**Kick-off: single-lever kitchen mixer faucet with pull-out spray and filtered water**

People in flats want drinking water without chlorine taste, but have no room for a filter under the sink. We will make a kitchen mixer that holds its own filter and gives mixed water, filtered or unfiltered, as a stream or as a shower. Plan for 60,000 a year.

**Fitting**
- One deck hole of 35 to 38 mm; deck 6 to 35 mm thick.
- 500 mm of clear height under the deck.
- Hot and cold supplies with G1/2 threads.
- No part above 250 mm over the deck, in any lever position, because of window sills.

**Use**
- Outlet 190 to 240 mm from the hole's axis, with at least 120 mm clear under it.
- The spout swings at least 80° to serve two bowls.
- The spray pulls out at least 250 mm, goes back without being fed in by hand, and weighs at most 250 g without its hose.
- The lever needs at most 15 N at its end and stays where it is left.
- Changing between filtered and unfiltered water takes one finger and at most 20 N at any working pressure. The choice stays set.
- At least 5 L/min unfiltered at 0.1 MPa.

**Water and loads**
- Working pressure 0.05 to 0.75 MPa; hot supply up to 65 °C.
- Everything ahead of the mixing valve withstands a static test at 1.75 MPa.
- People lean on taps: 50 N at the end of the lever or the spout must break nothing.

**Upkeep**
- The user changes the filter by hand, without tools, and can't fit it the wrong way round.
- A plumber renews the mixing valve from above, with the faucet still on the deck.

Materials, processes and suppliers are open.

# The design

## What the brief fixes

Three limits shape the layout: one 35 mm hole, 250 mm of height, and a filter inside the faucet. I take a bought carbon cartridge, 25 mm across and 119 mm long. The load cases are:

- 50 N at the spout's front end, 245 mm out: 50 × 0.245 = 12.3 N·m on the column.
- 50 N at the lever's end, 113 mm from its pivot: 5.7 N·m on the stem.
- 1.75 MPa on two inlet seals of 9.5 mm: 2 × 70.9 mm² × 1.75 = 248 N, which lifts the cartridge.

## Where a 119 mm filter can go

| Layout | Result |
|---|---|
| Filter stacked in the column | 233 + 119 = 352 mm high; over the limit |
| Arched spout, filter in a hanging spray | 120 mm clearance + 206 mm wand = 326 mm, before the arch; over |
| Filter in a slanted wand that is also the spout | Highest point 233 mm, lever raised; chosen |

The wand rises 31° from a socket on the column, so weight on the outlet pushes it into the socket. The outlet neck leans back 26° from square to the wand, which leaves it 5° from vertical.

## Four passages through one hole

Two supply pipes, the mixed-water pipe and the returning hose share the 28.5 mm bore of an M33 shank. The 8 mm supply pipes reach 14.0 mm from the axis and the hose's guide 14.1 mm; the bore's radius is 14.25 mm. A 34.8 mm pilot centres the shank in a 35 mm hole. The shank reaches 57 mm below the deck's top. Washer, plate and nut take 13.7 mm of that, so 43 mm remain for the deck.

At its relief the shank's wall is 1.25 mm. Spout load gives 12,250 × 15.5 / 12,950 mm⁴ = 15 MPa there, besides the clamping stress, which is still to be worked out from the tightening torques.

## A swivel that holds no water pressure

Water could cross a rotary joint into the spout, but that seal would work under pressure. The wand needs a hose anyway, so body and pipes stand still, and the hose passes through a window in the body. A sleeve with the socket turns round it on two plastic rings, 109 mm apart. Its O-ring only keeps out splashes and adds drag. A lug on the body stops the sleeve at 45° either way.

A cast-iron weight of about 0.8 kg rides on the hose's loop and draws the wand home with 0.8 × 9.81 / 2 = 3.9 N. A spring reel would pull harder the further the wand is out. A funnelled keyway turns the wand upright, and a sprung finger clicks into its spigot.

## Mixing

A 35 mm cartridge with lapped ceramic discs holds any setting by friction. The lever lifts 20° and swings 100°. The stem's foot, 15.3 mm below the pivot, moves the disc 5.4 mm. When shut, the disc overlaps both inlets by at least 1.1 mm. Plug, set screw, lever, trim cap and nut come off above the deck, then the cartridge lifts out as one unit.

## Filtered or unfiltered, by one finger

| Changeover | For | Against |
|---|---|---|
| Balanced spool | Low force at any pressure | O-rings cross port edges at every press |
| Two balls on rubber seats, moved by a push button | No seal crosses a port; water closes the ball | Pressure pushes back on two rods |

I choose the balls. A latch rotor parks the button out (unfiltered) or 4 mm in (filtered). One path is always open, so the wand holds no pressure once the mixer is shut.

The price is force. At full stroke the return spring gives 8.7 N and the two 4.9 mm rods add 37.7 mm² × pressure. That makes 20 N at 0.3 MPa and 37 N at 0.75 MPa, before friction and the push that rolls a ball off its seat. The stroke is 7.2 mm and the button stands only 5 mm proud, so it needs a fingertip, not a palm. That fails the brief, so the balanced spool must replace the balls after all: pressure drops out of the sum, and O-ring friction at 0.75 MPa must stay below the spring's push with the button out, where it is weaker than 8.7 N, or the button won't come all the way back. The press then takes less than 2 × 8.7 = 17.4 N. That friction, and the rings' wear at the port edges, must be tested.

A selector turned 60° leads both waters to the stream insert or the spray plate.

## Opening the wand for a new filter

Head and grip join by a bayonet with two unequal lugs, so the outlet always ends up pointing down. It turns 85° and clicks. Ribs in the grip meet the spigot of a reversed filter and keep the wand from closing.

## Pieces, materials and processes

| Pieces | Material | Process and what it asks |
|---|---|---|
| Body, sleeve | Brass CC754S | Gravity die cast on sand cores, then machined; stock on fits, straight waterways |
| Base ring, lever | Zinc | Die cast, plated; draft, cored blade |
| Shank, union | Brass C360, CW617N | Turned from tube and hexagon bar; thread reliefs |
| Mounting and cartridge nuts | Brass CW617N | Forged, threaded; 3° on the flats |
| Grip, shells, nose ring, button, selector ring, trim cap | ABS | Moulded, plated; hidden gates; threads and undercuts of grip and cap are cut |
| Filter socket, valve body, outlet body, latch guide | ABS | Moulded, welded ultrasonically; 0.3 mm energy directors |
| Cartridge housing, bottom, pivot holder | PPS-GF40 | Moulded; stiff in hot water |
| Bearing rings, dock bush, hose guide, disc holder, ball carriers, yoke, selector | Acetal | Moulded; slides well, makes good snap arms |
| Rotor; plug | PA6; PP | Moulded |
| Stem | Stainless powder | Pressed and sintered; one flat profile |
| Pipes | Copper | Sawn, soldered before seals go in |
| Clamp plate; spray plate | Steel DC01; stainless 304 | Stamped |
| Seats, port seals; spray gasket | EPDM; silicone | Pressed; room to bulge |
| Deck gasket and washer; rotor pad | EPDM; felt | Die cut |
| Springs | Stainless 304 | Coiled |
| Weight | Cast iron | Sand cast, drilled, tapped |

Bought: ceramic discs, filter, stream insert, supply hoses with check valves, pull-out hose, O-rings, balls, pins, screws and washers.

## Order of assembly

1. Solder the pipes to the body and the union to the mixed-water pipe. Add lower bearing ring, O-ring, base ring, shank, hose guide and deck gasket.
2. Slide on sleeve, swivel O-ring and upper ring; snap in the dock bush.
3. Build the cartridge, seat it, and add nut, trim cap, lever, set screw and plug.
4. Fit balls, carriers, yoke and seats in the valve body. Weld on outlet body and filter socket; add the rotor, weld on the latch guide, press on the button.
5. Close the head with under cover, shell and nose ring, then build up the selector.
6. Insert the filter, twist on the grip, connect the hose and dock the wand.
7. On site: washer, plate, mounting nut, hoses and weight.

## Check against the brief

| Target | Verdict |
|---|---|
| 60,000 a year | Not shown yet: the processes chosen suit such numbers, but cycle times and the count of dies and moulds are to be worked out |
| Hole 35 to 38 mm, deck 6 to 35 mm | Met: the pilot needs 4 mm of deck, the thread allows 43 mm |
| 500 mm under the deck | Met: 430 mm |
| G1/2 supplies | Met |
| Height 250 mm | Met: 233 mm, lever raised |
| Reach 190 to 240 mm | Met: 213 mm |
| 120 mm under the outlet | Met: 127 mm at the face's centre, 125 mm at its rear rim. A column 8 mm shorter below the socket would leave only 117 mm there; the 5 mm to spare are room for the wand to sag in its socket |
| Swivel 80° | Met: 90° |
| Pull-out 250 mm | Met: 300 mm, with the weight rising 150 mm |
| Return by itself | To be tested: 3.9 N against hose friction; the last click needs a light push, so the finger must become softer or the weight heavier, unless the buyer, still to be asked, allows that push |
| Wand 250 g | To be weighed; estimate 210 g |
| Lever 15 N, stays put | To be tested: with 45 N of disc drag, 45 × 15.3 / 81 = 8.5 N shut and 14 N fully raised |
| Changeover 20 N | Missed: 20 N is reached at 0.3 MPa in the wand, and sooner with friction |
| Choice stays set | Met by the latch |
| 5 L/min at 0.1 MPa | Probably just missed: estimate 4.7 L/min, to be measured. Losses must fall by 1 − (4.7 / 5)² = 12%, so the spool's ports for unfiltered water must together have more area than the present 4.3 mm bore; their size is to be worked out |
| 0.05 to 0.75 MPa, 65 °C | To be tested, above all the welded ABS waterway |
| 1.75 MPa static | To be tested: the supply hoses are rated 1 MPa in service, so their test pressure needs confirming |
| 50 N on lever or spout | To be tested |
| Filter by hand, one way round | Met |
| Valve renewed from above | Met |
| Stream and shower | Met |
| No chlorine taste | Open: the carbon block's chlorine removal and life, at the filtered flow and up to 65 °C, must be got from its maker and tested |

Two more points need watching. CC754S and the pipe union's CW617N contain lead, so its release into standing water must be tested. The ball carriers' seal grooves lie across a mould parting line, so step and flash there may be 0.03 mm at most. The same goes for the spool's grooves, if it is moulded that way.

## Stiff button, thin stream

The model that follows has neither the balanced spool nor its wider ports for unfiltered water yet; their layout in the wand is still to be worked out. Both hold up its release, because each answers a target of the brief.

design.py (build123d, millimetres) builds the pieces and their assembly, and ends with product, the parts list, where each made piece names the folder of its shop programs. Its other words: bodies: what moves as one, the first standing still; joins: how the copies of a body hold; joints: a tree, each at 0 in the pose drawn; stops: copies that meet at the end of a range; loops: pins that close a linkage; couples: gears, screws, belts and cables; followers: pushed along until they touch; springs: their two ends; cables: drawn only; order: each copy with the way it comes from, and how far; show: about six seconds of the product at work; stands: false if it is held, hung or bolted down; mounted: what a wall, door or bench holds; along: threaded on before the wire is fixed; pushed: stays until it is moved on; limbs: a latch, tab or flap that bends as part of its piece; yearly: how many are made in a year; spec: the ratings, loads, sizes and flows of such a product; turn: leaves its place by turning. Part 1 of 3:

FILE: design.py
"""Single-lever kitchen mixer with a swivelling socket and a pull-out filter wand."""

import math

from build123d import *


DRAFT, FORGE_DRAFT = 0.6, 3
SEAM, EDGE = 0.3, 0.3
CUT = Mode.SUBTRACT
X, Y, Z = (1, 0, 0), (0, 1, 0), (0, 0, 1)

# Column: heights above the deck
DECK_Z = 430  # the hose loop hangs under the deck
BASE_R, BASE_H = 24, 15
SLEEVE_R, SLEEVE_FOOT, SLEEVE_TOP, SLEEVE_BLEND = 24.5, BASE_H + SEAM, 134.5, 8
SLEEVE_CORE, SLEEVE_BORE = 21, 22
BODY_R, JOURNAL_R, JOURNAL_L, BODY_BORE = 20, 20.5, 15, 15
FOOT, FLOOR, SEAT, BODY_TOP = 4, 79, 97, 129
FOOT_THREAD, TOP_THREAD = 18, 120  # where the threads end
WINDOW, SWIVEL = (26, 76), 45  # hose window
STOP_LUG, STOP_ARC, STOP_END = (24, 38), 6, 2.2  # on the body: heights, half angle, end radius
RACE_R, RACE_W, RACE_ARC, RACE_TOP = 20.2, 5, STOP_ARC + SWIVEL - 1.1, STOP_LUG[1] + 1  # its race in the sleeve
RING_R, RING_FLANGE, RING_FLAT, RING_H = 22.7, 1.5, 22.2, 6
RING_LOW, RING_HIGH = SLEEVE_FOOT - RING_FLANGE, BODY_TOP - 0.2
SWIVEL_GLAND, SWIVEL_LEAD, BASE_GLAND = 2.8, 0.4, (21.7, 2.1)  # rooms for the O-rings at both ends of the sleeve
RING_SEATS = [(2 * SLEEVE_BORE, SLEEVE_FOOT, RING_LOW + RING_H + 0.5), (2 * SLEEVE_BORE, SLEEVE_TOP, RING_HIGH - RING_H - SWIVEL_GLAND),
              (2 * RING_R + 0.4, SLEEVE_TOP, RING_HIGH - RING_FLANGE)]  # diameter, from, to

# Under the deck
DECK_T, PLATE_T, PLATE_D = 20, 2, 60
GASKET_D, GASKET_HOLE, GASKET_T = 46.6, 39.6, 1.5  # held by its rim in the base ring's recess, with room to spread inward
SHANK_D, SHANK_PITCH, SHANK_BORE, SHANK_L, SHANK_TOP = 33, 1.5, 28.5, 74, 17
COLLAR_D, COLLAR_H, COLLAR_Z, COLLAR_EDGE, RELIEF, PILOT_D, PILOT_H = 36, 2.2, SHANK_L - SHANK_TOP, 0.2, 2.5, 34.8, 4
MOUNT_AF, MOUNT_H, MOUNT_FLANGE = 38, 10, (46, 2.5)
PIPE_D, PIPE_WALL, PIPE_IN, PASSAGE = 8, 0.8, 7, 15.5
SUPPLIES, HOT_L, COLD_L, PIPE_X, PIPE_L = [(0, 10), (0, -10)], 203, 228, 7.6, 163  # hot on the user's left, cold on the right
SUPPLY_ENDS = [FLOOR + PIPE_IN - length for length in (HOT_L, COLD_L)]  # staggered, so that a spanner reaches each nut
TAIL_D, TAIL_PITCH, TAIL_THREAD, TAIL_SEAL, TAIL_RING = 10, 1, 6.5, 8.2, 10  # the pull-out hose's M10 x 1 tail
TAP_POINT = (TAIL_D - TAIL_PITCH) / 2 / math.tan(math.radians(59))
SUPPLY_D, SUPPLY_L, SUPPLY_BEND, SPLAY = 10, 230, 50, 50
SUPPLY_OUT = 2 * SUPPLY_BEND * (1 - math.cos(math.radians(SPLAY)))
HOSE_X, HOSE_D, HOSE_LOOP, PULL = -6.4, 11.3, 38, 300
LANE_D, LANE_BORE, LANE_ENDS = 15.4, 12.4, (-6, SHANK_L + 10)  # the hose guide: heights above the shank's mouth
EAR_T, EAR_R, SHANK_LEAD = 1.6, 10.5, 0.5
WEIGHT, WEIGHT_SCREW_Y, WEIGHT_SCREW, WEIGHT_HOLE, WEIGHT_TAP_DRILL, WEIGHT_THREAD = (44, 70, 21), 24, 5, 5.5, 4.2, 12
WEIGHT_Z = WEIGHT[1] / 2 - DECK_Z
UNION_AF, UNION_L, UNION_DEPTH, UNION_Z = 12, 22, 13, FLOOR + PIPE_IN - PIPE_L - 15

# Mixer cartridge: heights above the seat
CARTRIDGE_R, CARTRIDGE_BORE, CEILING, SHOULDER, COLLAR_TOP = 17.5, 15.9, 21, 24, 36.5
INLETS, OUTLET, PORT_D, PORT_DEPTH = [(-4.5, -7), (-4.5, 7)], (5.5, 0), 6.5, 9.5
PEGS, PEG_D, PEG_DEPTH = [(8, -9), (8, 9)], 3, 3
BOTTOM_H, SEAL_D, SEAL_H, SEAL_HOLE, SEAL_BEAD = 4, 9.5, 5.6, 10.1, 10.5
FIXED_Z, MOVING_Z, HOLDER_Z, FLANGE_Z, FOOT_Z, PIVOT_Z = 4.5, 9.5, 15.5, 17.5, 18.7, 34
DISC_D, DISC_KEY, SLIDEWAY = 25.5, 11.4, 2.1
CATCH_W, CATCH_Z, KEY_W, LUG_HALF, LUG_R, LUG_FLAT = 5, (2, 4.5), 5.8, 15, 15.4, 14.9
TONGUE_W, TONGUE_L, SLIT = 9, 17, 1.2
STEM_W, STEM_H, WING_Z, PIN_D, PIN_L = 8, 25, 5, 4, 18
LIFT, SWING, SWUNG = 20, 50, 14
THROW = (PIVOT_Z - FOOT_Z) * math.tan(math.radians(LIFT / 2))
NUT_D, NUT_PITCH, NUT_THREAD, NUT_H, NUT_BORE, NUT_AF = 38, 1, 13, 20, 25.5, 30  # M38 x 1
DOME_R, DOME_WALL, DOME_FOOT, DOME_THREAD, DOME_TOP = 22.6, 2.2, BODY_TOP - SEAT - PIVOT_Z, 5, 14.4
DOME_AF = 27.5  # takes a 27 mm hexagon key

# Lever: heights above its pivot
SKIRT_Z, CAP_R, CAP_H, CAP_WALL, CAP_EDGE, SLOPE = 4.3, 25.2, 40, 1.8, 1.3, 25
BLADE_L, BLADE_W, BLADE_PROUD, BLADE_TIP, BLADE_ROOT = 81, 14.5, 1.2, 5.5, 11.5
SCREW_Z, PLUG_D = 20, 6
BOSS_Z, STEM_SOCKET, SCREW_D, PLUG_GRIP = 13, 8.05, 5, 2.5

# Wand: stations along its axis, from the column's axis
RISE, WAND_Z = 31, 49
DOCK, JOINT, NOSE, TIP, BUTTON = 80, 200, 271, 281, 286
DOCK_R, JOINT_R, NOSE_R, BUTTON_R = 17, 19, 19.7, 14.4
SOCKET_BORE, BUSH_L, BUSH_FLANGE, BUSH_FLAT, BUSH_FUNNEL, GUIDE_R, CATCH_AT, CATCH_D = 14.6, 61, 1.5, 14.8, (-40, -51), 8.5, -16, 5
BUSH_SEATS = [(2 * SOCKET_BORE, 3 - BUSH_FUNNEL[0]), (2 * SOCKET_BORE + 2, BUSH_FLANGE)]  # diameter, depth
SPIGOT_R, SPIGOT_L, CLICK_AT, CLICK_R, CLICK_D = 12, 25, -21, 10.9, 5  # the click groove: station, root radius, tool
FINGER_ROOT, FINGER_TIP, FINGER_W, FINGER_BACK = -11, CLICK_AT - 0.4, 4, 13.2
DOCK_KEY, KEYWAY_MOUTH = (3, 8), 11
NIPPLE_D, NIPPLE_PITCH, NIPPLE_END, NIPPLE_THREAD, NIPPLE_BORE = 15, 1, -35, 7.5, 7.5  # M15 x 1 hose thread
MOUTH_R, MOUTH_DEPTH, GRIP_RING, GRIP_GROOVE, GRIP_GROOVE_W = 16.55, 15, -18.5, 16.15, 2
SOCKET_NOSE_R, SOCKET_END = 15, -22  # the filter socket's nose, on which the grip's O-ring seals
BAYONET, BAYONET_R, BAYONET_Z, BAYONET_TURN = [(90, 80), (270, 70)], 15.3, (-10.5, -6.5), 85  # each lug's stop angle and arc
BAYONET_CLICK = 65
INDEX_ANGLE, INDEX_Z = -31, 7
NOSE_BORE, NOSE_BEAD, NOSE_SNAP, NOSE_LIP = 16.6, 0.31, 3, (17.9, 0.9)
FILTER, FILTER_L, FILTER_D = 86, 119, 25
COVER_X, COVER_WALL, COVER_CORNER = 2, 1.6, 5
SOCKET_R, SHELL_SEAT, FILTER_ROOM, HOOK_X, CLIP, HOOK_POCKET = 15.9, 17.2, 13.5, 3, (4, 11), (3.9, 11.1)

# Valves and latch: stations
VALVE, CHAMBER_END, GUIDE, ROTOR = 216, 240.2, 252, 265.5
VALVE_R, VALVE_FLANGE, VALVE_TOP, VALVE_UNDER, VALVE_FLOOR, ROD_BORE = 16.2, 32.6, 9.5, -9.7, -6, 4.9
BALLS, BALL_D, SEAT_BORE, ROD_D, ROD_Y, POCKET_TOP, PISTON = 234, 8, 4.3, 3.5, 6.8, 6, 16.3
CUP, CUP_D, CUP_FLOAT = (-4, 7.3), 10.4, 0.3
SEAT_D, SEAT_FLANGE, SEAT_SPIGOT, SEAT_WASHER, SEAT_STEP = 7, 9, 0.5, 0.8, 2.7
SHIFT, STROKE, LATCH_GAP, LATCH_LEAD = 4, 7.2, 3.3, 8
YOKE, PAD_D, PAD_HOLE, PAD_T, PAD_GAP = GUIDE + STROKE, 14.2, 8, 2, 1.7
DIRECTOR_W, DIRECTOR_H, WELD_LAND = 0.45, 0.3, (231.8, 15.8, 24.6)  # the outlet's weld: station of its middle, length, width
SEATS = [(ROD_Y, BALLS - SHIFT), (-ROD_Y, BALLS)]  # raw (open with the button out), filtered (open with the button in)
TEETH, TEETH_R, RAMP_L, RAMP_H, LUG_W, LUG_H = 24, (12.8, 14.6), 3.3, 2, 1.8, 4
BALL_X = [VALVE_FLOOR + BALL_D / 2, VALVE_FLOOR + math.sqrt(BALL_D**2 - SEAT_BORE**2) / 2]  # lifted, seated
SPRING_D, SPRING_WIRE, BALL_WIRE, BALL_COIL = 5, 0.55, 0.35, (4, 7.2)  # active coils, free length
BUTTON_WALL, BUTTON_SKIRT, BUTTON_TAB = 2, 8.6, 15.6
GUIDE_DEEP, GUIDE_END, GUIDE_NOSE = ROTOR + LUG_H / 2 - GUIDE, NOSE + NOSE_SNAP + 1 - GUIDE, TIP - 2.5 - GUIDE
RETURN_AT = CHAMBER_END + 2.5
RETURN_L = BUTTON - 2 * BUTTON_WALL - RETURN_AT
BALL_SPRING_L = [POCKET_TOP - x - math.sqrt(BALL_D**2 - (SPRING_D - 2 * BALL_WIRE) ** 2) / 2 for x in BALL_X]

# Outlet: heights above the seam between neck and ring
NECK_AT, NECK_L, NECK_LEAN, NECK_R, NECK_TAPER, NECK_BLEND, NECK_BORE = 244, 37, 26, 19.8, 1.2, 1, 16.8
RING_OUTER, RING_TOP, RING_DEPTH, RIBS, TAB_ANGLE, TAB_R, TAB_Z = 20.4, -0.6, 11, 18, -15, 26.5, (-10.5, 1.5)
MARK_ANGLE, MARK_Z, MARK_STEP, MARK_DEPTH = 150, 7.5, 5.5, 0.2  # the stream mark; the shower marks lie one turn of the ring further
SELECTOR_TOP, SELECTOR_FOOT, SELECTOR_FLANGE, SELECTOR_R, SPRAY_TURN = 9, -7.8, (-7.3, -5.5), 17.5, 60
SPRAY_PORT, SPRAY_D, CHANNEL_L, SPRAY_PLATE_D, SPRAY_T, TROUGH = 9, 5.2, 10, 34.2, 0.6, (5.4, 4.4)
RIM_R, RIM_SEAT, RIM_RING, RIM_LEDGE, CUP_RIM = 15.05, 13.97, 7.5, 14.4, 3.5  # the rim seal, between a step on the selector and a ledge in the outlet body
INSERT_D, INSERT_NOSE, INSERT_TOP = 14, 12, -1
FACE_SCREWS, JET_D, JETS = (12.7, 3, 36), 1, [(10.2, 26), (12.9, 32)]  # radius, count, first angle; radius, count
SPRAY_GASKET, SPRAY_SQUEEZE = 1.5, 0.35
SPRAY_PLATE_Z, GLAND_TOP = SELECTOR_FOOT - SPRAY_GASKET + SPRAY_SQUEEZE, SELECTOR_TOP + SEAL_H - 0.75  # the port takes a cartridge seal
DETENT_R, DETENT_ANGLE, DETENT_D, DETENT_TOP, DIMPLE = 12.3, -100, 3, 24.5, 0.6
DETENT_Z = SELECTOR_TOP + DETENT_D / 2 - DIMPLE
DETENT_SPRING_D, DETENT_WIRE, DETENT_SPRING_L = 2.8, 0.45, DETENT_TOP - DETENT_Z - 1.15
STOP_R, STOP_D, STOP_H, BOSS_END, BOSS_LEAD = 11.6, 4, 3, 4.8, 0.8

DECK = Pos(0, 0, DECK_Z)
CARTRIDGE = DECK * Pos(0, 0, SEAT)
TURNED = CARTRIDGE * Rot(0, 0, SWUNG)
PIVOT = TURNED * Pos(0, 0, PIVOT_Z)
SLANT = Pos(0, 0, WAND_Z) * Rot(0, RISE - 90, 0)
MOUTH = SLANT * Pos(0, 0, DOCK)
CATCH = MOUTH * Pos(0, 0, CATCH_AT) * Rot(0, -90, 0)
NECK = Pos(0, 0, NECK_AT) * Rot(0, 90 - NECK_LEAN, 0) * Pos(0, 0, -NECK_L)
HEAD_NECK = Pos(0, 0, -JOINT) * NECK
SPRAY = DECK * SLANT * NECK
CAP_TOP = Plane(Pos(0, 0, CAP_H) * Rot(0, SLOPE, 0))
WELD_FACE = Plane(NECK.inverse() * Pos(VALVE_UNDER, 0, NECK_AT) * Rot(0, 90, 0))
RIB_FACE = Plane(NECK.inverse() * Pos(0, 0, GUIDE - 3))


def tan(angle):
    return math.tan(math.radians(angle))


def polar(radius, angle):
    return radius * math.cos(math.radians(angle)), radius * math.sin(math.radians(angle))


def wand(station, x=0, y=0):
    return DECK * SLANT * Pos(x, y, station)


def turned(*corners, start=0, arc=360, mode=Mode.ADD):
    """A profile of (radius, height) corners, revolved about z."""
    with BuildSketch(Plane.XZ, mode=Mode.PRIVATE) as profile:
        Polygon(*corners, align=None)
    add(Solid.revolve(profile.sketch.face(), arc, Axis.Z).rotate(Axis.Z, start), mode=mode)


def post(d, z0, z1, draft=0, mode=Mode.ADD):
    """A pin or a hole, d across at z0, that narrows toward z1 by its draft."""
    turned((0, z0), (d / 2, z0), (d / 2 - abs(z1 - z0) * tan(draft), z1), (0, z1), mode=mode)


def tapped(d, pitch, mouth, end):
    """An inside thread, bored two pitches deeper for its run-out."""
    post(d, mouth, end, mode=CUT)
    post(d - pitch, mouth, run_out(pitch, mouth, end), mode=CUT)


def run_out(pitch, mouth, end):
    return end + math.copysign(2 * pitch, end - mouth)


def arc_band(radius, half, width, z0, z1, mode=Mode.ADD):
    """A round-ended band, centred on +x."""
    with BuildSketch(Plane.XY.offset(z0), mode=Mode.PRIVATE) as band:
        SlotArc(Edge.make_circle(radius, start_angle=-half, end_angle=half), width)
    extrude(band.sketch, amount=z1 - z0, dir=Z, mode=mode)


def sector(r0, r1, z0, z1, start, end, mode=Mode.ADD):
    turned((r0, z0), (r1, z0), (r1, z1), (r0, z1), start=start, arc=end - start, mode=mode)


def block(x, y, z, mode=Mode.ADD):
    """A box between two values of each coordinate."""
    add(Solid.make_box(x[1] - x[0], y[1] - y[0], z[1] - z[0], Plane((x[0], y[0], z[0]))), mode=mode)


def prism(plane, corners, start, end, mode=Mode.ADD):
    """A polygon on a plane, extruded between two distances from it."""
    with BuildSketch(plane.offset(start), mode=Mode.PRIVATE) as outline:
        Polygon(*corners, align=None)
    add(Solid.extrude(outline.sketch.face(), plane.z_dir * (end - start)), mode=mode)


def rims(part, *places):
    """The circular edges at these (radius, height)."""
    return [e for e in part.edges().filter_by(GeomType.CIRCLE) for r, z in places if abs(e.radius - r) + abs(e.arc_center.Z - z) < 0.02]


def energy_director(outline):
    """A ridge along this outline, drawn as moulded: the ultrasonic weld melts it into the other piece."""
    with BuildPart() as ridge:
        for side, mode in ((1, Mode.ADD), (-1, CUT)):
            with BuildSketch():
                add(outline)
                offset(amount=side * DIRECTOR_W / 2, kind=Kind.INTERSECTION)
            extrude(amount=DIRECTOR_H, taper=side * 35, mode=mode)
    return ridge.part


# ---------------------------------------------------------------- column and mounting


def hose_window():
    """The opening in the body through which the hose guide swings."""
    with BuildPart() as window:
        with BuildSketch(Plane.XY.offset(WINDOW[0])):
            apex = (GUIDE_R + 1) / math.sin(math.radians(SWIVEL))
            Polygon((apex, 0), (-30, (30 + apex) * tan(SWIVEL)), (-30, -(30 + apex) * tan(SWIVEL)), align=None)
        extrude(amount=WINDOW[1] - WINDOW[0])
        fillet(window.edges().filter_by(lambda e: e.center().X > -20 and e.length > 55), 3)
    return window.part


def body_column(stock=0):
    """The body's outside, with this much stock on its journals and ends."""
    r, low, high = JOURNAL_R + stock, FOOT + JOURNAL_L, BODY_TOP - JOURNAL_L
    with BuildPart() as column:
        turned((0, FOOT - stock), (r, FOOT - stock), (r, low - 2 * stock), (JOURNAL_R, low), (BODY_R, low + 2),
               (BODY_R, high - 2), (JOURNAL_R, high), (r, high + 2 * stock), (r, BODY_TOP + stock), (0, BODY_TOP + stock))
        arc_band(BODY_R, STOP_ARC, 2 * STOP_END, *STOP_LUG)  # stops the swivel
    return column.part


def body_room(start):
    """The cored room under the seat, with the window."""
    with BuildPart() as room:
        post(2 * BODY_BORE, start, FLOOR)
        fillet(rims(room, (BODY_BORE, FLOOR)), 0.8)
        add(hose_window())
    return room.part


def make_body():
    # Carries the cartridge, the hoses and the sleeve
    with BuildPart() as body:
        add(body_column())
        chamfer(rims(body, (JOURNAL_R, FOOT), (JOURNAL_R, BODY_TOP)), 0.3)
        add(body_room(FOOT), mode=CUT)
        tapped(SHANK_D, SHANK_PITCH, FOOT, FOOT_THREAD)
        post(2 * CARTRIDGE_R + 0.2, SEAT, BODY_TOP, mode=CUT)
        tapped(NUT_D, NUT_PITCH, BODY_TOP, TOP_THREAD)
        with Locations(*INLETS, OUTLET):
            post(PORT_D, SEAT - PORT_DEPTH, SEAT, mode=CUT)
        with Locations(*PEGS):
            post(PEG_D + 0.2, SEAT - PEG_DEPTH, SEAT, mode=CUT)
        with Locations(*SUPPLIES, (PIPE_X, 0)):
            post(PORT_D, FLOOR, FLOOR + PASSAGE, mode=CUT)
            post(PIPE_D + 0.1, FLOOR, FLOOR + PIPE_IN, mode=CUT)
    return body.part


def make_base_ring():
    recess, bore, gasket = RING_R + 0.2, JOURNAL_R + 0.15, GASKET_D / 2 - 0.1
    gland, floor = BASE_GLAND[0], RING_LOW - BASE_GLAND[1]
    with BuildPart() as ring:
        turned((BASE_R + 0.1, 0), (BASE_R - 0.1, BASE_H), (recess + 0.05, BASE_H), (recess, RING_LOW),
               (gland + 0.35, RING_LOW), (gland, RING_LOW - 0.6), (gland, floor), (bore + 0.3, floor), (bore, FOOT),  # O-ring gland
               (SHANK_D / 2 + 0.4, FOOT), (SHANK_D / 2 + 0.3, COLLAR_H), (COLLAR_D / 2 + 0.3, COLLAR_H), (COLLAR_D / 2 + 0.4, 1.2), (gasket, 1.2), (gasket + 0.05, 0))  # gasket recess
        fillet(rims(ring, (BASE_R - 0.1, BASE_H), (bore, FOOT)), 0.4)
    return ring.part


def make_deck_gasket():
    with BuildPart() as gasket:
        with BuildSketch():
            Circle(GASKET_D / 2)
            Circle(GASKET_HOLE / 2, mode=CUT)
        extrude(amount=GASKET_T)
    return gasket.part


def make_shank():
    with BuildPart() as shank:
        post(SHANK_D, 0, SHANK_L)
        chamfer(shank.edges().filter_by(GeomType.CIRCLE), 1)
        post(COLLAR_D, COLLAR_Z, COLLAR_Z + COLLAR_H)  # clamps the base ring to the body
        chamfer(rims(shank, (COLLAR_D / 2, COLLAR_Z)), COLLAR_EDGE)
        post(PILOT_D, COLLAR_Z - PILOT_H, COLLAR_Z)  # centres the tap in the deck's hole
        sector(SHANK_D / 2 - 1, 20, COLLAR_Z + COLLAR_H, COLLAR_Z + COLLAR_H + RELIEF, 0, 360, mode=CUT)
        post(SHANK_BORE, 0, SHANK_L, mode=CUT)
        chamfer(rims(shank, (SHANK_BORE / 2, 0)), SHANK_LEAD)  # lead-in for the hose guide
    return shank.part


def lane_bore():
    low, high = LANE_ENDS
    r, middle = LANE_BORE / 2, (low + high) / 2
    with BuildPart() as bore:  # flared at both ends
        turned((0, low), (r + 0.68, low), (r + 0.4, low + 3), (r, middle), (r + 0.4, high - 3), (r + 0.68, high), (0, high))
    return bore.part.moved(Pos(HOSE_X, 0))

def make_hose_guide():
    # Lines the pull-out hose's lane, between the shank's wall and the pipes
    wall = SHANK_BORE / 2
    with BuildPart() as guide:
        with Locations((HOSE_X, 0)):
            post(LANE_D, *LANE_ENDS)
            block((-EAR_T / 2, EAR_T / 2), (-EAR_R, EAR_R), (LANE_ENDS[0], 0))  # ears beside the supply pipes keep it from turning off its barb
        sector(wall - 2, wall + 1.1, LANE_ENDS[0], 0, 150, 210)  # lip under the shank's edge
        turned((wall - 1, SHANK_L + 0.2), (wall + 0.9, SHANK_L + 0.2), (wall + 0.9, SHANK_L + 0.8), (wall - 1, SHANK_L + 4.5), start=170, arc=20)  # barb over its top
        add(lane_bore(), mode=CUT)
    return guide.part


def make_horseshoe():
    # The clamp plate and its rubber washer have one outline
    with BuildPart() as plate:
        with BuildSketch() as outline:
            Circle(PLATE_D / 2)
            SlotCenterPoint((PLATE_D / 2, 0), (0, 0), SHANK_D + 0.6, mode=CUT)
            fillet(outline.vertices().group_by(Axis.X)[-1], 2)
        extrude(amount=PLATE_T)
    return plate.part


def hexagon(af, z, height):
    """A forged or moulded hexagon, drafted from z."""
    with BuildPart() as flats:
        with BuildSketch(Plane.XY.offset(z)):
            RegularPolygon(af / 2, 6, major_radius=False)
        extrude(amount=height, taper=FORGE_DRAFT)
    return flats.part

def make_mounting_nut():
    with BuildPart() as nut:
        post(MOUNT_FLANGE[0], 0, MOUNT_FLANGE[1], FORGE_DRAFT)
        add(hexagon(MOUNT_AF, MOUNT_FLANGE[1], MOUNT_H - MOUNT_FLANGE[1]))
        post(SHANK_D, 0, MOUNT_H, mode=CUT)
    return nut.part


def tube(outer, wall, length):
    with BuildPart() as piece:
        post(outer, 0, length)
        post(outer - 2 * wall, 0, length, mode=CUT)
    return piece.part


def make_pipe(length):
    return tube(PIPE_D, PIPE_WALL, length)


def make_pipe_union():
    # Soldered on the pipe; the pull-out hose's M10 x 1 tail screws in
    end = run_out(TAIL_PITCH, 0, TAIL_THREAD)
    with BuildPart() as union:
        with BuildSketch():
            RegularPolygon(UNION_AF / 2, 6, major_radius=False)
        extrude(amount=UNION_L)
        post(PORT_D, 0, UNION_L, mode=CUT)
        post(PIPE_D + 0.1, UNION_L - PIPE_IN, UNION_L, mode=CUT)
        post(TAIL_SEAL, 0, UNION_DEPTH, mode=CUT)
        tapped(TAIL_D, TAIL_PITCH, 0, TAIL_THREAD)
        turned((0, end), ((TAIL_D - TAIL_PITCH) / 2, end), (0, end + TAP_POINT), mode=CUT)  # the tap drill's point leads the O-ring in
    return union.part


def make_bearing_ring():
    bore, outer = JOURNAL_R + 0.1, SLEEVE_BORE - 0.1
    with BuildPart() as ring:
        turned((bore + 0.06, 0), (RING_R, 0), (RING_R, RING_FLANGE), (outer, RING_FLANGE), (outer - 0.05, RING_H), (bore, RING_H))
        block((RING_FLAT, 25), (-9, 9), (0, RING_FLANGE), mode=CUT)  # keeps the gate's vestige off base ring and sleeve
    return ring.part


def sleeve_form(stock=0):
    """Column and socket, with this much stock on their three ends."""
    with BuildPart() as form:
        turned((0, SLEEVE_FOOT - stock), (BASE_R, SLEEVE_FOOT - stock), (SLEEVE_R, SLEEVE_TOP + stock), (0, SLEEVE_TOP + stock))
        with Locations(SLANT * Rot(0, 0, 180)):
            post(2 * DOCK_R, DOCK - SEAM + stock, 0, draft=0.7)
        fillet(form.edges().filter_by(GeomType.BSPLINE), SLEEVE_BLEND)
    return form.part


def sleeve_room(reach=0):
    # What the sand core leaves free
    with BuildPart() as room:
        post(2 * SLEEVE_CORE, SLEEVE_FOOT - reach, SLEEVE_TOP + reach)
        with Locations(SLANT):
            post(2 * SOCKET_BORE - 2, 0, DOCK + reach)
    return room.part


def make_sleeve():
    with BuildPart() as sleeve:
        add(sleeve_form())
        chamfer([e for e in sleeve.edges().filter_by(GeomType.CIRCLE) if e.radius > 16], EDGE)
        add(sleeve_room(), mode=CUT)
        for d, *span in RING_SEATS:
            post(d, *span, mode=CUT)
        step = RING_HIGH - RING_FLANGE
        post(2 * (SLEEVE_BORE + SWIVEL_LEAD), step, step - 1, 30, mode=CUT)  # lead-in for the O-ring
        arc_band(RACE_R, RACE_ARC, RACE_W, SLEEVE_FOOT, RACE_TOP, mode=CUT)  # race for the body's stop lug
        with Locations(MOUTH):  # seat and catch hole for the dock bush
            for d, depth in BUSH_SEATS:
                post(d, 0, -depth, mode=CUT)
        with Locations(CATCH):
            post(CATCH_D, 0, 20, mode=CUT)
    return sleeve.part


def click_ring(d):
    """The ring that the spigot's groove and the bush's click share."""
    with BuildPart() as ring:
        with Locations((0, 0, CLICK_AT)):
            Torus(CLICK_R + CLICK_D / 2, d / 2)
    return ring.part


def bush_bore():
    r, barrel, neck = SPIGOT_R + 0.1, *BUSH_FUNNEL
    with BuildPart() as bore:
        turned((0, 0), (r + 1.1, 0), (r, -1.5), (r - 0.35, barrel + 1), (GUIDE_R - 1.55, neck + 1), (GUIDE_R - 1.4, 3 - BUSH_L), (GUIDE_R - 0.6, -BUSH_L), (0, -BUSH_L))
    return bore.part


def arm_slit(plane, width, root, tip, beyond):
    """The slit round a spring arm in the bush's wall."""
    with BuildSketch(plane, mode=Mode.PRIVATE) as slit:
        with Locations((0, (root + beyond) / 2)):
            RectangleRounded(width + 2 * SLIT, abs(beyond - root), 0.5)
        with Locations((0, root)):
            Rectangle(width, 2 * abs(tip - root), mode=CUT)
    extrude(slit.sketch, amount=8, dir=plane.origin.normalized(), mode=CUT)


def make_dock_bush():
    # Takes the wand's spigot and leads the hose into the body
    r, barrel, neck = SOCKET_BORE - 0.05, *BUSH_FUNNEL
    tip, half, deep = CATCH_AT + CATCH_D / 2, DOCK_KEY[0] / 2 + 0.15, -DOCK_KEY[1] - 0.5
    with BuildPart() as bush:
        turned((0, 0), (r + 0.9, 0), (r + 0.9, -BUSH_FLANGE), (r, -BUSH_FLANGE), (r, barrel), (GUIDE_R, neck), (GUIDE_R, -BUSH_L), (0, -BUSH_L))
        block((-9, 9), (BUSH_FLAT, 17), (-BUSH_FLANGE, 0), mode=CUT)  # keeps the gate's vestige off the socket
        with Locations(MOUTH.inverse() * CATCH):  # catch button with its lead-in
            post(CATCH_D - 0.2, 13, r + 0.55)
        prism(Plane.XZ, [(-r, tip - CATCH_D), (-r - 1, tip), (-r - 1, tip - CATCH_D)], -3, 3, mode=CUT)
        add(bush_bore(), mode=CUT)
        arm_slit(Plane.YZ.offset(-9), 6, tip - 15.6, tip + 0.2, tip + 0.2 + SLIT)
        flare = [(KEYWAY_MOUTH / 2, 0), (half, -5), (half, deep)]  # the keyway's funnel turns the wand upright
        prism(Plane.YZ, [*flare, *[(-y, z) for y, z in reversed(flare)]], 9, 17, mode=CUT)
        with BuildPart():  # the finger that clicks into the spigot's groove
            add(click_ring(CLICK_D - 0.1))
            block((0, FINGER_BACK), (-FINGER_W / 2, FINGER_W / 2), (FINGER_TIP, FINGER_ROOT), mode=Mode.INTERSECT)
        block((FINGER_BACK, 17), (-FINGER_W / 2, FINGER_W / 2), (FINGER_TIP, FINGER_ROOT), mode=CUT)
        arm_slit(Plane.YZ.offset(9), FINGER_W, FINGER_ROOT, FINGER_TIP, barrel - 1)  # a long window frees the finger's tip from the mould
    return bush.part


def hose_groove():
    # Flared, so that the weight rides on the hose
    return revolved((0, -23), (12, -23), (8, -10), (8, 10), (12, 23), (0, 23)).rotate(Axis.Y, 90)


def make_weight_half(machined=True):
    length, width, thick = WEIGHT
    with BuildPart() as half:
        with BuildSketch():
            RectangleRounded(length, width, 10)
        extrude(amount=thick, taper=2)
        fillet(half.edges().group_by(Axis.Z)[-1], 2)
        add(hose_groove(), mode=CUT)
        if machined:  # the screw of each half goes into the other's thread
            with Locations((0, WEIGHT_SCREW_Y)):
                post(WEIGHT_HOLE, 0, thick, mode=CUT)
            with Locations((0, -WEIGHT_SCREW_Y)):
                post(WEIGHT_TAP_DRILL, 0, thick, mode=CUT)
                post(WEIGHT_SCREW, 0, WEIGHT_THREAD, mode=CUT)
    return half.part


# ---------------------------------------------------------------- mixer cartridge


def key_notches():
    half = KEY_W / 2 + 0.1
    with BuildPart() as notches:
        prism(Plane.YZ, [(-half - 0.05, 0), (half + 0.05, 0), (half, BOTTOM_H + 0.3), (-half, BOTTOM_H + 0.3)], -20, 20)
    return notches.part


def catch_openings():
    """A window for the bottom's barb, and the slits that set it on a spring tongue."""
    with BuildPart() as openings:
        block((-CATCH_W / 2, CATCH_W / 2), (14, 30), CATCH_Z)
        for x in (TONGUE_W / 2, -TONGUE_W / 2 - SLIT):
            block((x, x + SLIT), (14, 30), (0, TONGUE_L))
    return openings.part


def make_cartridge_housing():
    top_bore = CARTRIDGE_BORE - CEILING * tan(DRAFT)
    with BuildPart() as housing:
        turned((CARTRIDGE_BORE, 0), (CARTRIDGE_R, 0), (CARTRIDGE_R - 0.25, SHOULDER), (12.4, SHOULDER), (12.25, COLLAR_TOP),
               (10.1, COLLAR_TOP), (10.25, CEILING), (top_bore, CEILING))
        with PolarLocations(0, 2):  # stops of the swing
            sector(13.4, 16.5, CEILING - 3, CEILING + 1, SWING + LUG_HALF - 90, 90 - SWING - LUG_HALF)
        add(key_notches(), mode=CUT)
        with PolarLocations(0, 2):
            add(catch_openings(), mode=CUT)
    return housing.part


def make_cartridge_bottom():
    r = CARTRIDGE_BORE - 0.15
    with BuildPart() as bottom:
        post(2 * r, CATCH_Z[0], 0)
        post(2 * r, CATCH_Z[0], BOTTOM_H)
        with Locations(*INLETS, OUTLET):
            post(SEAL_HOLE, 0, BOTTOM_H, -DRAFT, mode=CUT)
        with Locations(*PEGS):
            post(PEG_D, 0, 0.5 - PEG_DEPTH)
        with PolarLocations(0, 2):
            block((-1.4, 1.4), (13.2, 15.4), (BOTTOM_H, BOTTOM_H + 3))  # keys for the fixed disc
            block((14, CARTRIDGE_R - 0.3), (-KEY_W / 2, KEY_W / 2), (0, BOTTOM_H))  # keys for the housing
            turned((15, CATCH_Z[0]), (r + 0.55, CATCH_Z[0]), (r + 0.55, CATCH_Z[0] + 0.7), (r - 0.1, BOTTOM_H), (15, BOTTOM_H), start=82, arc=16)  # barbs
    return bottom.part


def make_port_seal():
    """Its bead keeps it in its hole."""
    r, middle = SEAL_D / 2, SEAL_H / 2
    return revolved((PORT_D / 2, 0), (r, 0), (r, middle - 0.7), (SEAL_BEAD / 2, middle), (r, middle + 0.7), (r, SEAL_H), (PORT_D / 2, SEAL_H))


def make_fixed_disc():
    high = MOVING_Z - FIXED_Z
    with BuildPart() as disc:
        post(30, 0, high)
        with Locations(*INLETS, OUTLET):
            post(PORT_D - 0.5, 0, 3.5, mode=CUT)
        for start in (112, 188):  # hot and cold slots
            sector(5.6, 8.8, 1.5, high, start, start + 60, mode=CUT)
        with BuildSketch(Plane.XY.offset(1.5)):  # mixed water
            SlotCenterPoint((2, 0), (4, 0), 7)
        extrude(amount=high, mode=CUT)
        with PolarLocations(0, 2):
            block((-1.5, 1.5), (13, 16), (0, high), mode=CUT)
    return disc.part


def make_moving_disc():
    high = HOLDER_Z - MOVING_Z
    with BuildPart() as disc:
        post(DISC_D, 0, high)
        with BuildSketch():  # mixing chamber: its narrow tail stays clear of both slots while the tap is shut
            for x, r in ((-THROW, 4.3), (THROW, 3)):
                with Locations((x, 0)):
                    Circle(r)
            make_hull()
        extrude(amount=4, mode=CUT)
        with PolarLocations(0, 2):
            block((-KEY_W / 2 - 0.1, KEY_W / 2 + 0.1), (DISC_KEY - 1.3, 14), (high - 2.5, high), mode=CUT)
    return disc.part


def make_disc_holder():
    high = FLANGE_Z - HOLDER_Z
    with BuildPart() as holder:
        post(DISC_D, 0, high)
        block((-9, 9), (-STEM_W / 2, STEM_W / 2), (high, high + 1.9))  # slide rail
        block((-3.1, 3.1), (-STEM_W / 2 - 0.3, STEM_W / 2 + 0.3), (0, 5), mode=CUT)  # socket for the stem's foot
        with PolarLocations(0, 2):
            block((-KEY_W / 2, KEY_W / 2), (DISC_KEY - 1.2, DISC_KEY + 0.9), (-2.2, 0))
    return holder.part


def make_pivot_holder():
    flange, pivot = CEILING - FLANGE_Z, PIVOT_Z - FLANGE_Z
    top, slot = pivot + WING_Z, STEM_W / 2 + 0.1
    with BuildPart() as holder:
        post(26.2, 0, flange)
        with PolarLocations(0, 2, 90):  # stop lugs; the flat keeps the gate's vestige off the housing
            sector(12, LUG_R, 0.5, flange, -LUG_HALF, LUG_HALF)
            block((LUG_FLAT, 17), (-5, 5), (0, flange), mode=CUT)
        with BuildSketch(Plane.XY.offset(flange)):
            Circle(10.1)
            Rectangle(30, 15.6, mode=Mode.INTERSECT)
        extrude(amount=top - flange, taper=DRAFT)
        with BuildSketch(Plane.XY.offset(top)):
            Rectangle(13.4, 2 * slot)
        extrude(amount=-top, taper=-DRAFT, mode=CUT)
        block((-16, 16), (-slot, slot), (0, SLIDEWAY), mode=CUT)  # slideway
        with Locations(Pos(0, 0, pivot) * Rot(90, 0, 0)):
            post(PIN_D + 0.1, -12, 12, mode=CUT)
    return holder.part


def make_stem():
    """Its wings land on the pivot holder at both ends of the lift."""
    foot, half = (THROW, FOOT_Z - PIVOT_Z), STEM_W / 2
    with BuildPart() as stem:
        with BuildSketch(Plane.XZ):
            Rectangle(STEM_W, STEM_H, align=(Align.CENTER, Align.MIN))
            Circle(5)
            Polygon((-half, 0), (foot[0] - 2, foot[1]), (foot[0] + 2, foot[1]), (half, 0), align=None)
            with Locations(foot):
                Circle(3)
                with Locations((0, -3)):  # a flat that clears the moving disc
                    Rectangle(6, 2, mode=CUT)
            wing = [(3, WING_Z), (9.1, WING_Z), (9.1, WING_Z + 2), (3, WING_Z + 6.7)]
            Polygon(*[(-x, z) for x, z in reversed(wing)], align=None)
            Polygon(*wing, rotation=LIFT, align=None)
            Circle(PIN_D / 2 + 0.025, mode=CUT)
        extrude(amount=half, both=True)
    return stem.part


def make_cartridge_nut():
    with BuildPart() as nut:
        post(NUT_D, 0, NUT_THREAD)
        chamfer(rims(nut, (NUT_D / 2, 0)), 0.7)
        add(hexagon(NUT_AF, NUT_THREAD, NUT_H - NUT_THREAD))
        post(NUT_BORE, 0, NUT_H, mode=CUT)
    return nut.part


# ---------------------------------------------------------------- lever


def make_trim_cap(machined=True):
    # A dome about the lever's pivot, which holds the sleeve down
    with BuildPart() as cap:
        Sphere(DOME_R, arc_size1=0, align=None)
        post(2 * DOME_R, 0, DOME_FOOT)
        Sphere(DOME_R - DOME_WALL, arc_size1=27, align=None, mode=CUT)
        post(2 * (DOME_R - DOME_WALL) * math.cos(math.radians(27)) + 0.4, DOME_FOOT, 9.3, DRAFT, mode=CUT)
        if machined:  # the thread is cut instead of moulded
            tapped(NUT_D, NUT_PITCH, DOME_FOOT, DOME_THREAD)
        post(34, DOME_TOP - DOME_WALL, DOME_TOP)
        block((-30, 30), (-30, 30), (DOME_TOP, 30), mode=CUT)
        add(hexagon(DOME_AF, DOME_TOP - DOME_WALL, DOME_WALL), mode=CUT)  # the stem's opening, by which the cap is tightened
    return cap.part


def lever_cap(proud):
    """The solid cap, with its sloping top raised by this much."""
    with BuildPart() as cap:
        post(2 * CAP_R, SKIRT_Z, 60, -DRAFT)
        split(bisect_by=CAP_TOP.offset(proud), keep=Keep.BOTTOM)
        chamfer(cap.faces().sort_by(Axis.Z)[-1].edges(), CAP_EDGE)
    return cap.part


def lever_blade():
    top, half = CAP_H + BLADE_PROUD / math.cos(math.radians(SLOPE)), BLADE_W / 2
    tip, root = top + BLADE_L * tan(SLOPE), top + CAP_R * tan(SLOPE)
    with BuildPart() as blade:
        with Locations(CAP_TOP.offset(BLADE_PROUD)):
            prism(Plane.YZ, [(half, 0), (-half, 0), (0.6 - half, -16), (half - 0.6, -16)], -100, 30)
        prism(Plane.XZ, [(-BLADE_L - 0.1, tip + 5), (0.1 - BLADE_L, tip - BLADE_TIP), (BLADE_L - 2 * CAP_R, 2 * (root - BLADE_ROOT) - tip + BLADE_TIP), (40, tip + 5)],
              -10, 10, mode=Mode.INTERSECT)
        fillet(blade.edges().filter_by(lambda e: e.center().X < 0), 1.1)
        with BuildPart(mode=CUT):  # the blade runs over the cap and ends with it
            block((5, 40), (-9, 9), (0, 60))
            add(lever_cap(BLADE_PROUD + 0.1), mode=CUT)
    return blade.part


def lever_room():
    # What is cored out of cap and blade, round the boss for the stem
    with BuildPart() as room:
        post(2 * (CAP_R - CAP_WALL), SKIRT_Z, 60, 1)
        split(bisect_by=CAP_TOP.offset(-CAP_WALL - 0.4), keep=Keep.BOTTOM)
        with BuildSketch(Plane.XY.offset(BOSS_Z)):
            with Locations((-1.6, 0)):
                RectangleRounded(15.6, 12.4, 2)
        extrude(amount=40, taper=-1, mode=CUT)
        with BuildSketch(Plane.XY.offset(BOSS_Z)):
            RectangleRounded(STEM_W - 0.2, STEM_W - 0.2, 1)
        extrude(amount=CAP_H, taper=1.2)
        split(bisect_by=CAP_TOP.offset(-CAP_WALL - 0.4), keep=Keep.BOTTOM)
        with BuildPart():
            with BuildSketch(Plane.XY.offset(CAP_H - 5)):
                with Locations((-(BLADE_L + CAP_R) / 2, 0)):
                    RectangleRounded(BLADE_L - CAP_R - 3, BLADE_W - 4, 2)
            extrude(amount=45, taper=1.5)
            split(bisect_by=CAP_TOP.offset(BLADE_PROUD - 2), keep=Keep.BOTTOM)
    return room.part


def make_lever(machined=True):
    with BuildPart() as lever:
        add(lever_cap(0))
        add(lever_blade())
        add(lever_room(), mode=CUT)
        prism(Plane.XZ, [(0, SKIRT_Z), (30, SKIRT_Z), (30, SKIRT_Z + 30 * tan(LIFT))], -30, 30, mode=CUT)  # room to tilt
        if machined:  # stem socket and set screw
            block((-STEM_W / 2, STEM_SOCKET - STEM_W / 2), (-STEM_SOCKET / 2, STEM_SOCKET / 2), (BOSS_Z, STEM_H), mode=CUT)
            with Locations(Pos(0, 0, SCREW_Z) * Rot(0, -90, 0)):
                post(SCREW_D, 0, 15, mode=CUT)
                post(PLUG_D, 15, 30, mode=CUT)
    return lever.part


def pry_notch():
    with BuildPart() as notch:
        block((-PLUG_D, 0.05 - PLUG_D / 2), (-1.2, 1.2), (0, 0.4))
    return notch.part


def make_plug():
    with BuildPart() as plug:
        post(PLUG_D + 1, 0, 0.9)
        fillet(rims(plug, (PLUG_D / 2 + 0.5, 0.9)), 0.4)
        r, barb = PLUG_D / 2, -PLUG_GRIP
        turned((r - 1, 0), (r - 0.05, 0), (r - 0.05, barb), (r + 0.35, barb - 0.4), (r + 0.35, barb - 0.7), (r - 0.2, barb - 1.8), (r - 0.95, barb - 1.8))  # split snap legs
        add(pry_notch(), mode=CUT)
        prism(Plane.XZ, [(-1.2, 0), (1.2, 0), (1.3, -5), (-1.3, -5)], -4, 4, mode=CUT)
    return plug.part


# ---------------------------------------------------------------- wand shells


def bayonet_click(d, z0, z1, mode=Mode.ADD):
    """A round rib on the filter socket, or the flute in a lug of the grip that it drops into."""
    with Locations(polar(BAYONET_R - 1.2, BAYONET_CLICK)):
        post(d, z0, z1, mode=mode)

def make_grip(machined=True):
    # Holds the filter
    end, floor, seat = JOINT - DOCK, 3.2, FILTER - DOCK - 0.5
    step, (half, key) = end - MOUTH_DEPTH, (DOCK_KEY[0] / 2, DOCK_KEY[1])
    with BuildPart() as grip:
        turned((NIPPLE_BORE / 2, NIPPLE_END), (NIPPLE_D / 2, NIPPLE_END), (NIPPLE_D / 2 + 0.1, -SPIGOT_L), (CLICK_R - 0.1, -SPIGOT_L), (SPIGOT_R - 0.22, 1.5 - SPIGOT_L),
               (SPIGOT_R, 0), (DOCK_R, 0), (JOINT_R, end), (MOUTH_R + 0.7, end), (MOUTH_R + 0.12, end - 1.5), (MOUTH_R, step), (BAYONET_R - 0.08, step),
               (14.3, floor), (8.2, floor), (7.95, 3 - SPIGOT_L), (NIPPLE_BORE / 2 + 0.14, 3 - SPIGOT_L))
        fillet(rims(grip, (DOCK_R, 0), (JOINT_R, end)), 0.4)
        fillet(rims(grip, (SPIGOT_R, 0), (NIPPLE_D / 2 + 0.1, -SPIGOT_L), (14.3, floor), (7.95, 3 - SPIGOT_L)), 1)
        prism(Plane.YZ, [(half, 0), (half - 0.06, 1.5 - key), (0.3, -key), (-0.3, -key), (0.06 - half, 1.5 - key), (-half, 0)], 11, 13.5)  # pointed key
        with PolarLocations(0, 4):  # ribs that hold the filter off the inlet; on them a reversed filter keeps the grip from closing
            prism(Plane.XZ, [(7, 2), (15.5, 2), (15.5, seat), (7, seat)], -0.7, 0.7)
        with BuildSketch(Plane.XY.offset(seat)):
            with PolarLocations(6.7, 4):
                Rectangle(4.4, 1.4)
        extrude(amount=2 - SPIGOT_L - seat, taper=-0.5)
        for stop, arc in BAYONET:  # two unequal lugs, so that the head goes on one way only
            turned((BAYONET_R, end + BAYONET_Z[1]), (17.5, end + BAYONET_Z[1]), (17.5, step), (BAYONET_R - 0.08, step), start=stop - arc, arc=arc)
        bayonet_click(3.1, step, end, mode=CUT)
        if machined:  # the room behind the lugs, both grooves and the hose thread are cut instead of moulded
            post(2 * MOUTH_R, step, end + BAYONET_Z[0], mode=CUT)
            post(2 * GRIP_GROOVE, end + GRIP_RING - GRIP_GROOVE_W / 2, end + GRIP_RING + GRIP_GROOVE_W / 2, mode=CUT)
            add(click_ring(CLICK_D), mode=CUT)
            sector(NIPPLE_D / 2, SPIGOT_R, NIPPLE_END, NIPPLE_END + NIPPLE_THREAD + NIPPLE_PITCH, 0, 360, mode=CUT)
    return grip.part

def head_form():
    """The head's outside: a tube and the outlet neck."""
    with BuildPart() as form:
        turned((0, SEAM / 2), (JOINT_R, SEAM / 2), (NOSE_R, NOSE - JOINT), (0, NOSE - JOINT))
        with Locations(HEAD_NECK * Rot(0, 0, 180)):
            post(2 * NECK_R, 0, NECK_L, NECK_TAPER)
        fillet(form.edges().filter_by(GeomType.BSPLINE), NECK_BLEND)
    return form.part


def cover_region(gap=0.0):
    """The lower rear quarter of the head, which the under cover takes."""
    along = NECK_AT - JOINT
    with BuildPart() as region:
        with BuildSketch(Plane.XZ) as outline:
            Polygon((COVER_X + 0.3, -10), (COVER_X - 0.3, along + (COVER_X - 0.3) * tan(NECK_LEAN)), (-60, along - 60 * tan(NECK_LEAN)), (-60, -10), align=None)
            fillet(outline.vertices().sort_by(Axis.Y)[-1], COVER_CORNER)
            if gap:
                offset(amount=-gap, kind=Kind.INTERSECTION)
        extrude(amount=30, both=True)
    return region.part


def head_room(flare=False):
    # The inside of the head: it narrows to the front in the shell, and flares in the cover
    with BuildPart() as room:
        post(2 * (JOINT_R - COVER_WALL), 0, NOSE - JOINT + NOSE_LIP[1], -0.55 if flare else 0.55)
        with Locations(HEAD_NECK):
            post(2 * NECK_BORE, -1, NECK_L - 4)
    return room.part


def make_head_shell():
    with BuildPart() as shell:
        add(head_form())
        fillet(rims(shell, (JOINT_R, SEAM / 2), (NOSE_R, NOSE - JOINT)), 0.4)
        post(2 * NOSE_LIP[0], NOSE - JOINT, NOSE - JOINT + NOSE_LIP[1])  # lip that the nose ring centres
        marks = [MARK_ANGLE, *[MARK_ANGLE + SPRAY_TURN + k * MARK_STEP for k in (-1, 0, 1)]]  # one for the stream, three for the shower
        with Locations(*[HEAD_NECK * Rot(0, 0, angle) * Pos(NECK_R - MARK_Z * tan(NECK_TAPER) + 0.5, 0, MARK_Z) for angle in marks]):
            Sphere(0.5 + MARK_DEPTH, mode=CUT)
        with Locations((*polar(JOINT_R + 0.55, INDEX_ANGLE), INDEX_Z)):  # index dot beside the grip's seam
            Sphere(0.8, mode=CUT)
        add(head_room(), mode=CUT)
        add(cover_region(), mode=CUT)
    return shell.part


def make_under_cover():
    with BuildPart() as cover:
        add(head_form())
        fillet(rims(cover, (JOINT_R, SEAM / 2)), 0.4)
        add(head_room(flare=True), mode=CUT)
        turned((SOCKET_R + 0.05, CLIP[0]), (18, CLIP[0]), (18, CLIP[1]), (SOCKET_R + 0.15, CLIP[1]))  # clip round the filter socket, with a hook at each end
        add(cover_region(0.1), mode=Mode.INTERSECT)
        with BuildSketch(Plane.XY.offset(CLIP[0])):
            Polygon((1, 16.2), (HOOK_X, 15.9), (HOOK_X, 15), (HOOK_X + 1, 15), (HOOK_X + 2.5, 15.6), (HOOK_X + 2.5, 16.2), (1, 17.2), align=None)
        hook = extrude(amount=CLIP[1] - CLIP[0], taper=DRAFT)
        mirror(hook, Plane.XZ)
    return cover.part


def make_nose_ring():
    length, lip, hole = TIP - NOSE, TIP - NOSE - 2, BUTTON_R + 0.3
    recess, bead = NOSE_LIP[1] + 0.1, NOSE_BORE - NOSE_BEAD
    with BuildPart() as ring:
        turned((NOSE_LIP[0] + 0.05, 0), (NOSE_R, 0), (NOSE_R - 0.1, lip), (NOSE_R - 2.7, length), (hole, length), (hole, lip),
               (NOSE_BORE - 0.05, lip), (NOSE_BORE + 0.05, recess), (NOSE_LIP[0] + 0.05, recess))
        fillet(rims(ring, (NOSE_R, 0), (NOSE_R - 0.1, lip), (hole, length)), 0.4)
        with PolarLocations(0, 3):  # snap beads, sloped on both sides
            turned((NOSE_BORE + 0.1, recess), (bead, NOSE_SNAP - 0.5), (bead, NOSE_SNAP), (NOSE_BORE + 0.1, NOSE_SNAP + NOSE_BEAD + 0.1), arc=60)
    return ring.part


def make_button():
    skirt, hub = BUTTON_SKIRT, BUTTON - ROTOR - 1 - PAD_GAP
    with BuildPart() as button:
        post(2 * BUTTON_R, -skirt, 0, DRAFT)
        fillet(button.edges().group_by(Axis.Z)[-1], 0.8)
        post(2 * BUTTON_R - 3.4, -skirt, -BUTTON_WALL, DRAFT, mode=CUT)
        with PolarLocations(0, 2):  # tabs that keep it behind the nose ring
            block((-1.5, 1.5), (BUTTON_R - 1, BUTTON_TAB), (-skirt, 1.2 - skirt))
        post(11, -hub, -1, -DRAFT)
        post(7.9 - (BUTTON - hub - YOKE - 2) * 2 * tan(DRAFT), -hub, -BUTTON_WALL, DRAFT, mode=CUT)
    return button.part


# ---------------------------------------------------------------- waterway, valves and latch


def bayonet_entries():
    """The ways along which the grip's lugs come in."""
    top = BAYONET_Z[1] + 0.2
    with BuildPart() as entries:
        for stop, arc in BAYONET:
            with BuildSketch(Plane.XY.offset(top)):
                with BuildLine():
                    CenterArc((0, 0), BAYONET_R + 0.85, stop - arc - BAYONET_TURN - 2, arc + 4)
                trace(line_width=2)
            extrude(amount=MOUTH_DEPTH + top, dir=(0, 0, -1), taper=-0.8)
    return entries.part


def make_filter_socket():
    """Its nose enters the grip's O-ring and its shoulder lands; a turn to the stops locks it with the outlet down."""
    length, r, low, high = VALVE - JOINT, MOUTH_R - 0.1, BAYONET_Z[0] - 0.1, BAYONET_Z[1] + 0.2
    with BuildPart() as socket:
        turned((0, SOCKET_END), (SOCKET_NOSE_R - 0.5, SOCKET_END), (SOCKET_NOSE_R - 0.06, SOCKET_END + 1.4), (SOCKET_NOSE_R, -MOUTH_DEPTH),
               (r - 0.5, -MOUTH_DEPTH), (r, 0.8 - MOUTH_DEPTH), (r, 0), (SOCKET_R, 3), (SOCKET_R - 0.15, length), (0, length))
        add(bayonet_entries(), mode=CUT)
        for stop, _ in BAYONET:
            sector(BAYONET_R - 0.15, 17, low, high, stop - BAYONET_TURN, stop, mode=CUT)
        bayonet_click(3, low, high)
        post(2 * FILTER_ROOM, SOCKET_END, length - 2, DRAFT, mode=CUT)
        turned((5.98, length - 2), (6.05, 7.4), (7.1, 5), (7.65, 5), (7.8, length - 2))  # a cone leads the filter's spigot in
        sector(15, SHELL_SEAT, 0.5, 3, -70, 70)  # carries the head shell
        with BuildSketch(Plane.XY.offset(length)):
            with Locations((0.5, 10)):  # raw water
                RectangleRounded(9, 4.2, 1.5)
            with Locations((0, -3.5)):  # filtered water
                Circle(2.25)
        extrude(amount=-2, mode=CUT)
        for x in ((VALVE_TOP + 0.05, VALVE_TOP + 1.5), (VALVE_UNDER - 1.5, VALVE_UNDER - 0.05)):  # ledges that locate the valve body for welding
            block(x, (-9, 9), (length, length + 1.2))
        for side in (-1, 1):  # pockets for the under cover's hooks
            prism(Plane.XY, [(HOOK_X, side * 14.9), (7, side * 14.9), (HOOK_X, side * 17)], *HOOK_POCKET, mode=CUT)
        with BuildSketch(mode=Mode.PRIVATE) as seam:  # round the two chambers, and along the wall between them
            Circle(VALVE_R - 1.2)
            Rectangle(2 * VALVE_TOP - 1.8, 40, mode=Mode.INTERSECT)
        with Locations((0, 0, length)):
            add(energy_director(seam.sketch))
            prism(Plane.YZ, [(-DIRECTOR_W / 2, 0), (DIRECTOR_W / 2, 0), (0, DIRECTOR_H)], 0.9 - VALVE_TOP, VALVE_TOP - 0.9)
    return socket.part


def valve_chambers():
    with BuildPart() as chambers:
        with BuildSketch(Plane.XY.offset(CHAMBER_END - VALVE)):
            Circle(VALVE_R - 2.2)
            with Locations((VALVE_FLOOR, 0)):
                Rectangle(13.5, 40, align=(Align.MIN, Align.CENTER), mode=Mode.INTERSECT)
            Rectangle(40, 2.8, mode=CUT)
        extrude(amount=VALVE - CHAMBER_END, taper=-DRAFT)
    return chambers.part


def ramps(count, start, corners, stations=((11, 1), (16, 1)), mode=CUT):
    """Notches or lugs of the latch round a ring, lofted through (radius, share of the height). Their corners run along radii, so the slopes are helical."""
    middle = sum(TEETH_R) / 2
    sections = [Wire.make_polygon([(r, y * r / middle, z * share) for y, z in corners]) for r, share in stations]
    with PolarLocations(0, count, start):
        add(Solid.make_loft(sections, ruled=True), mode=mode)
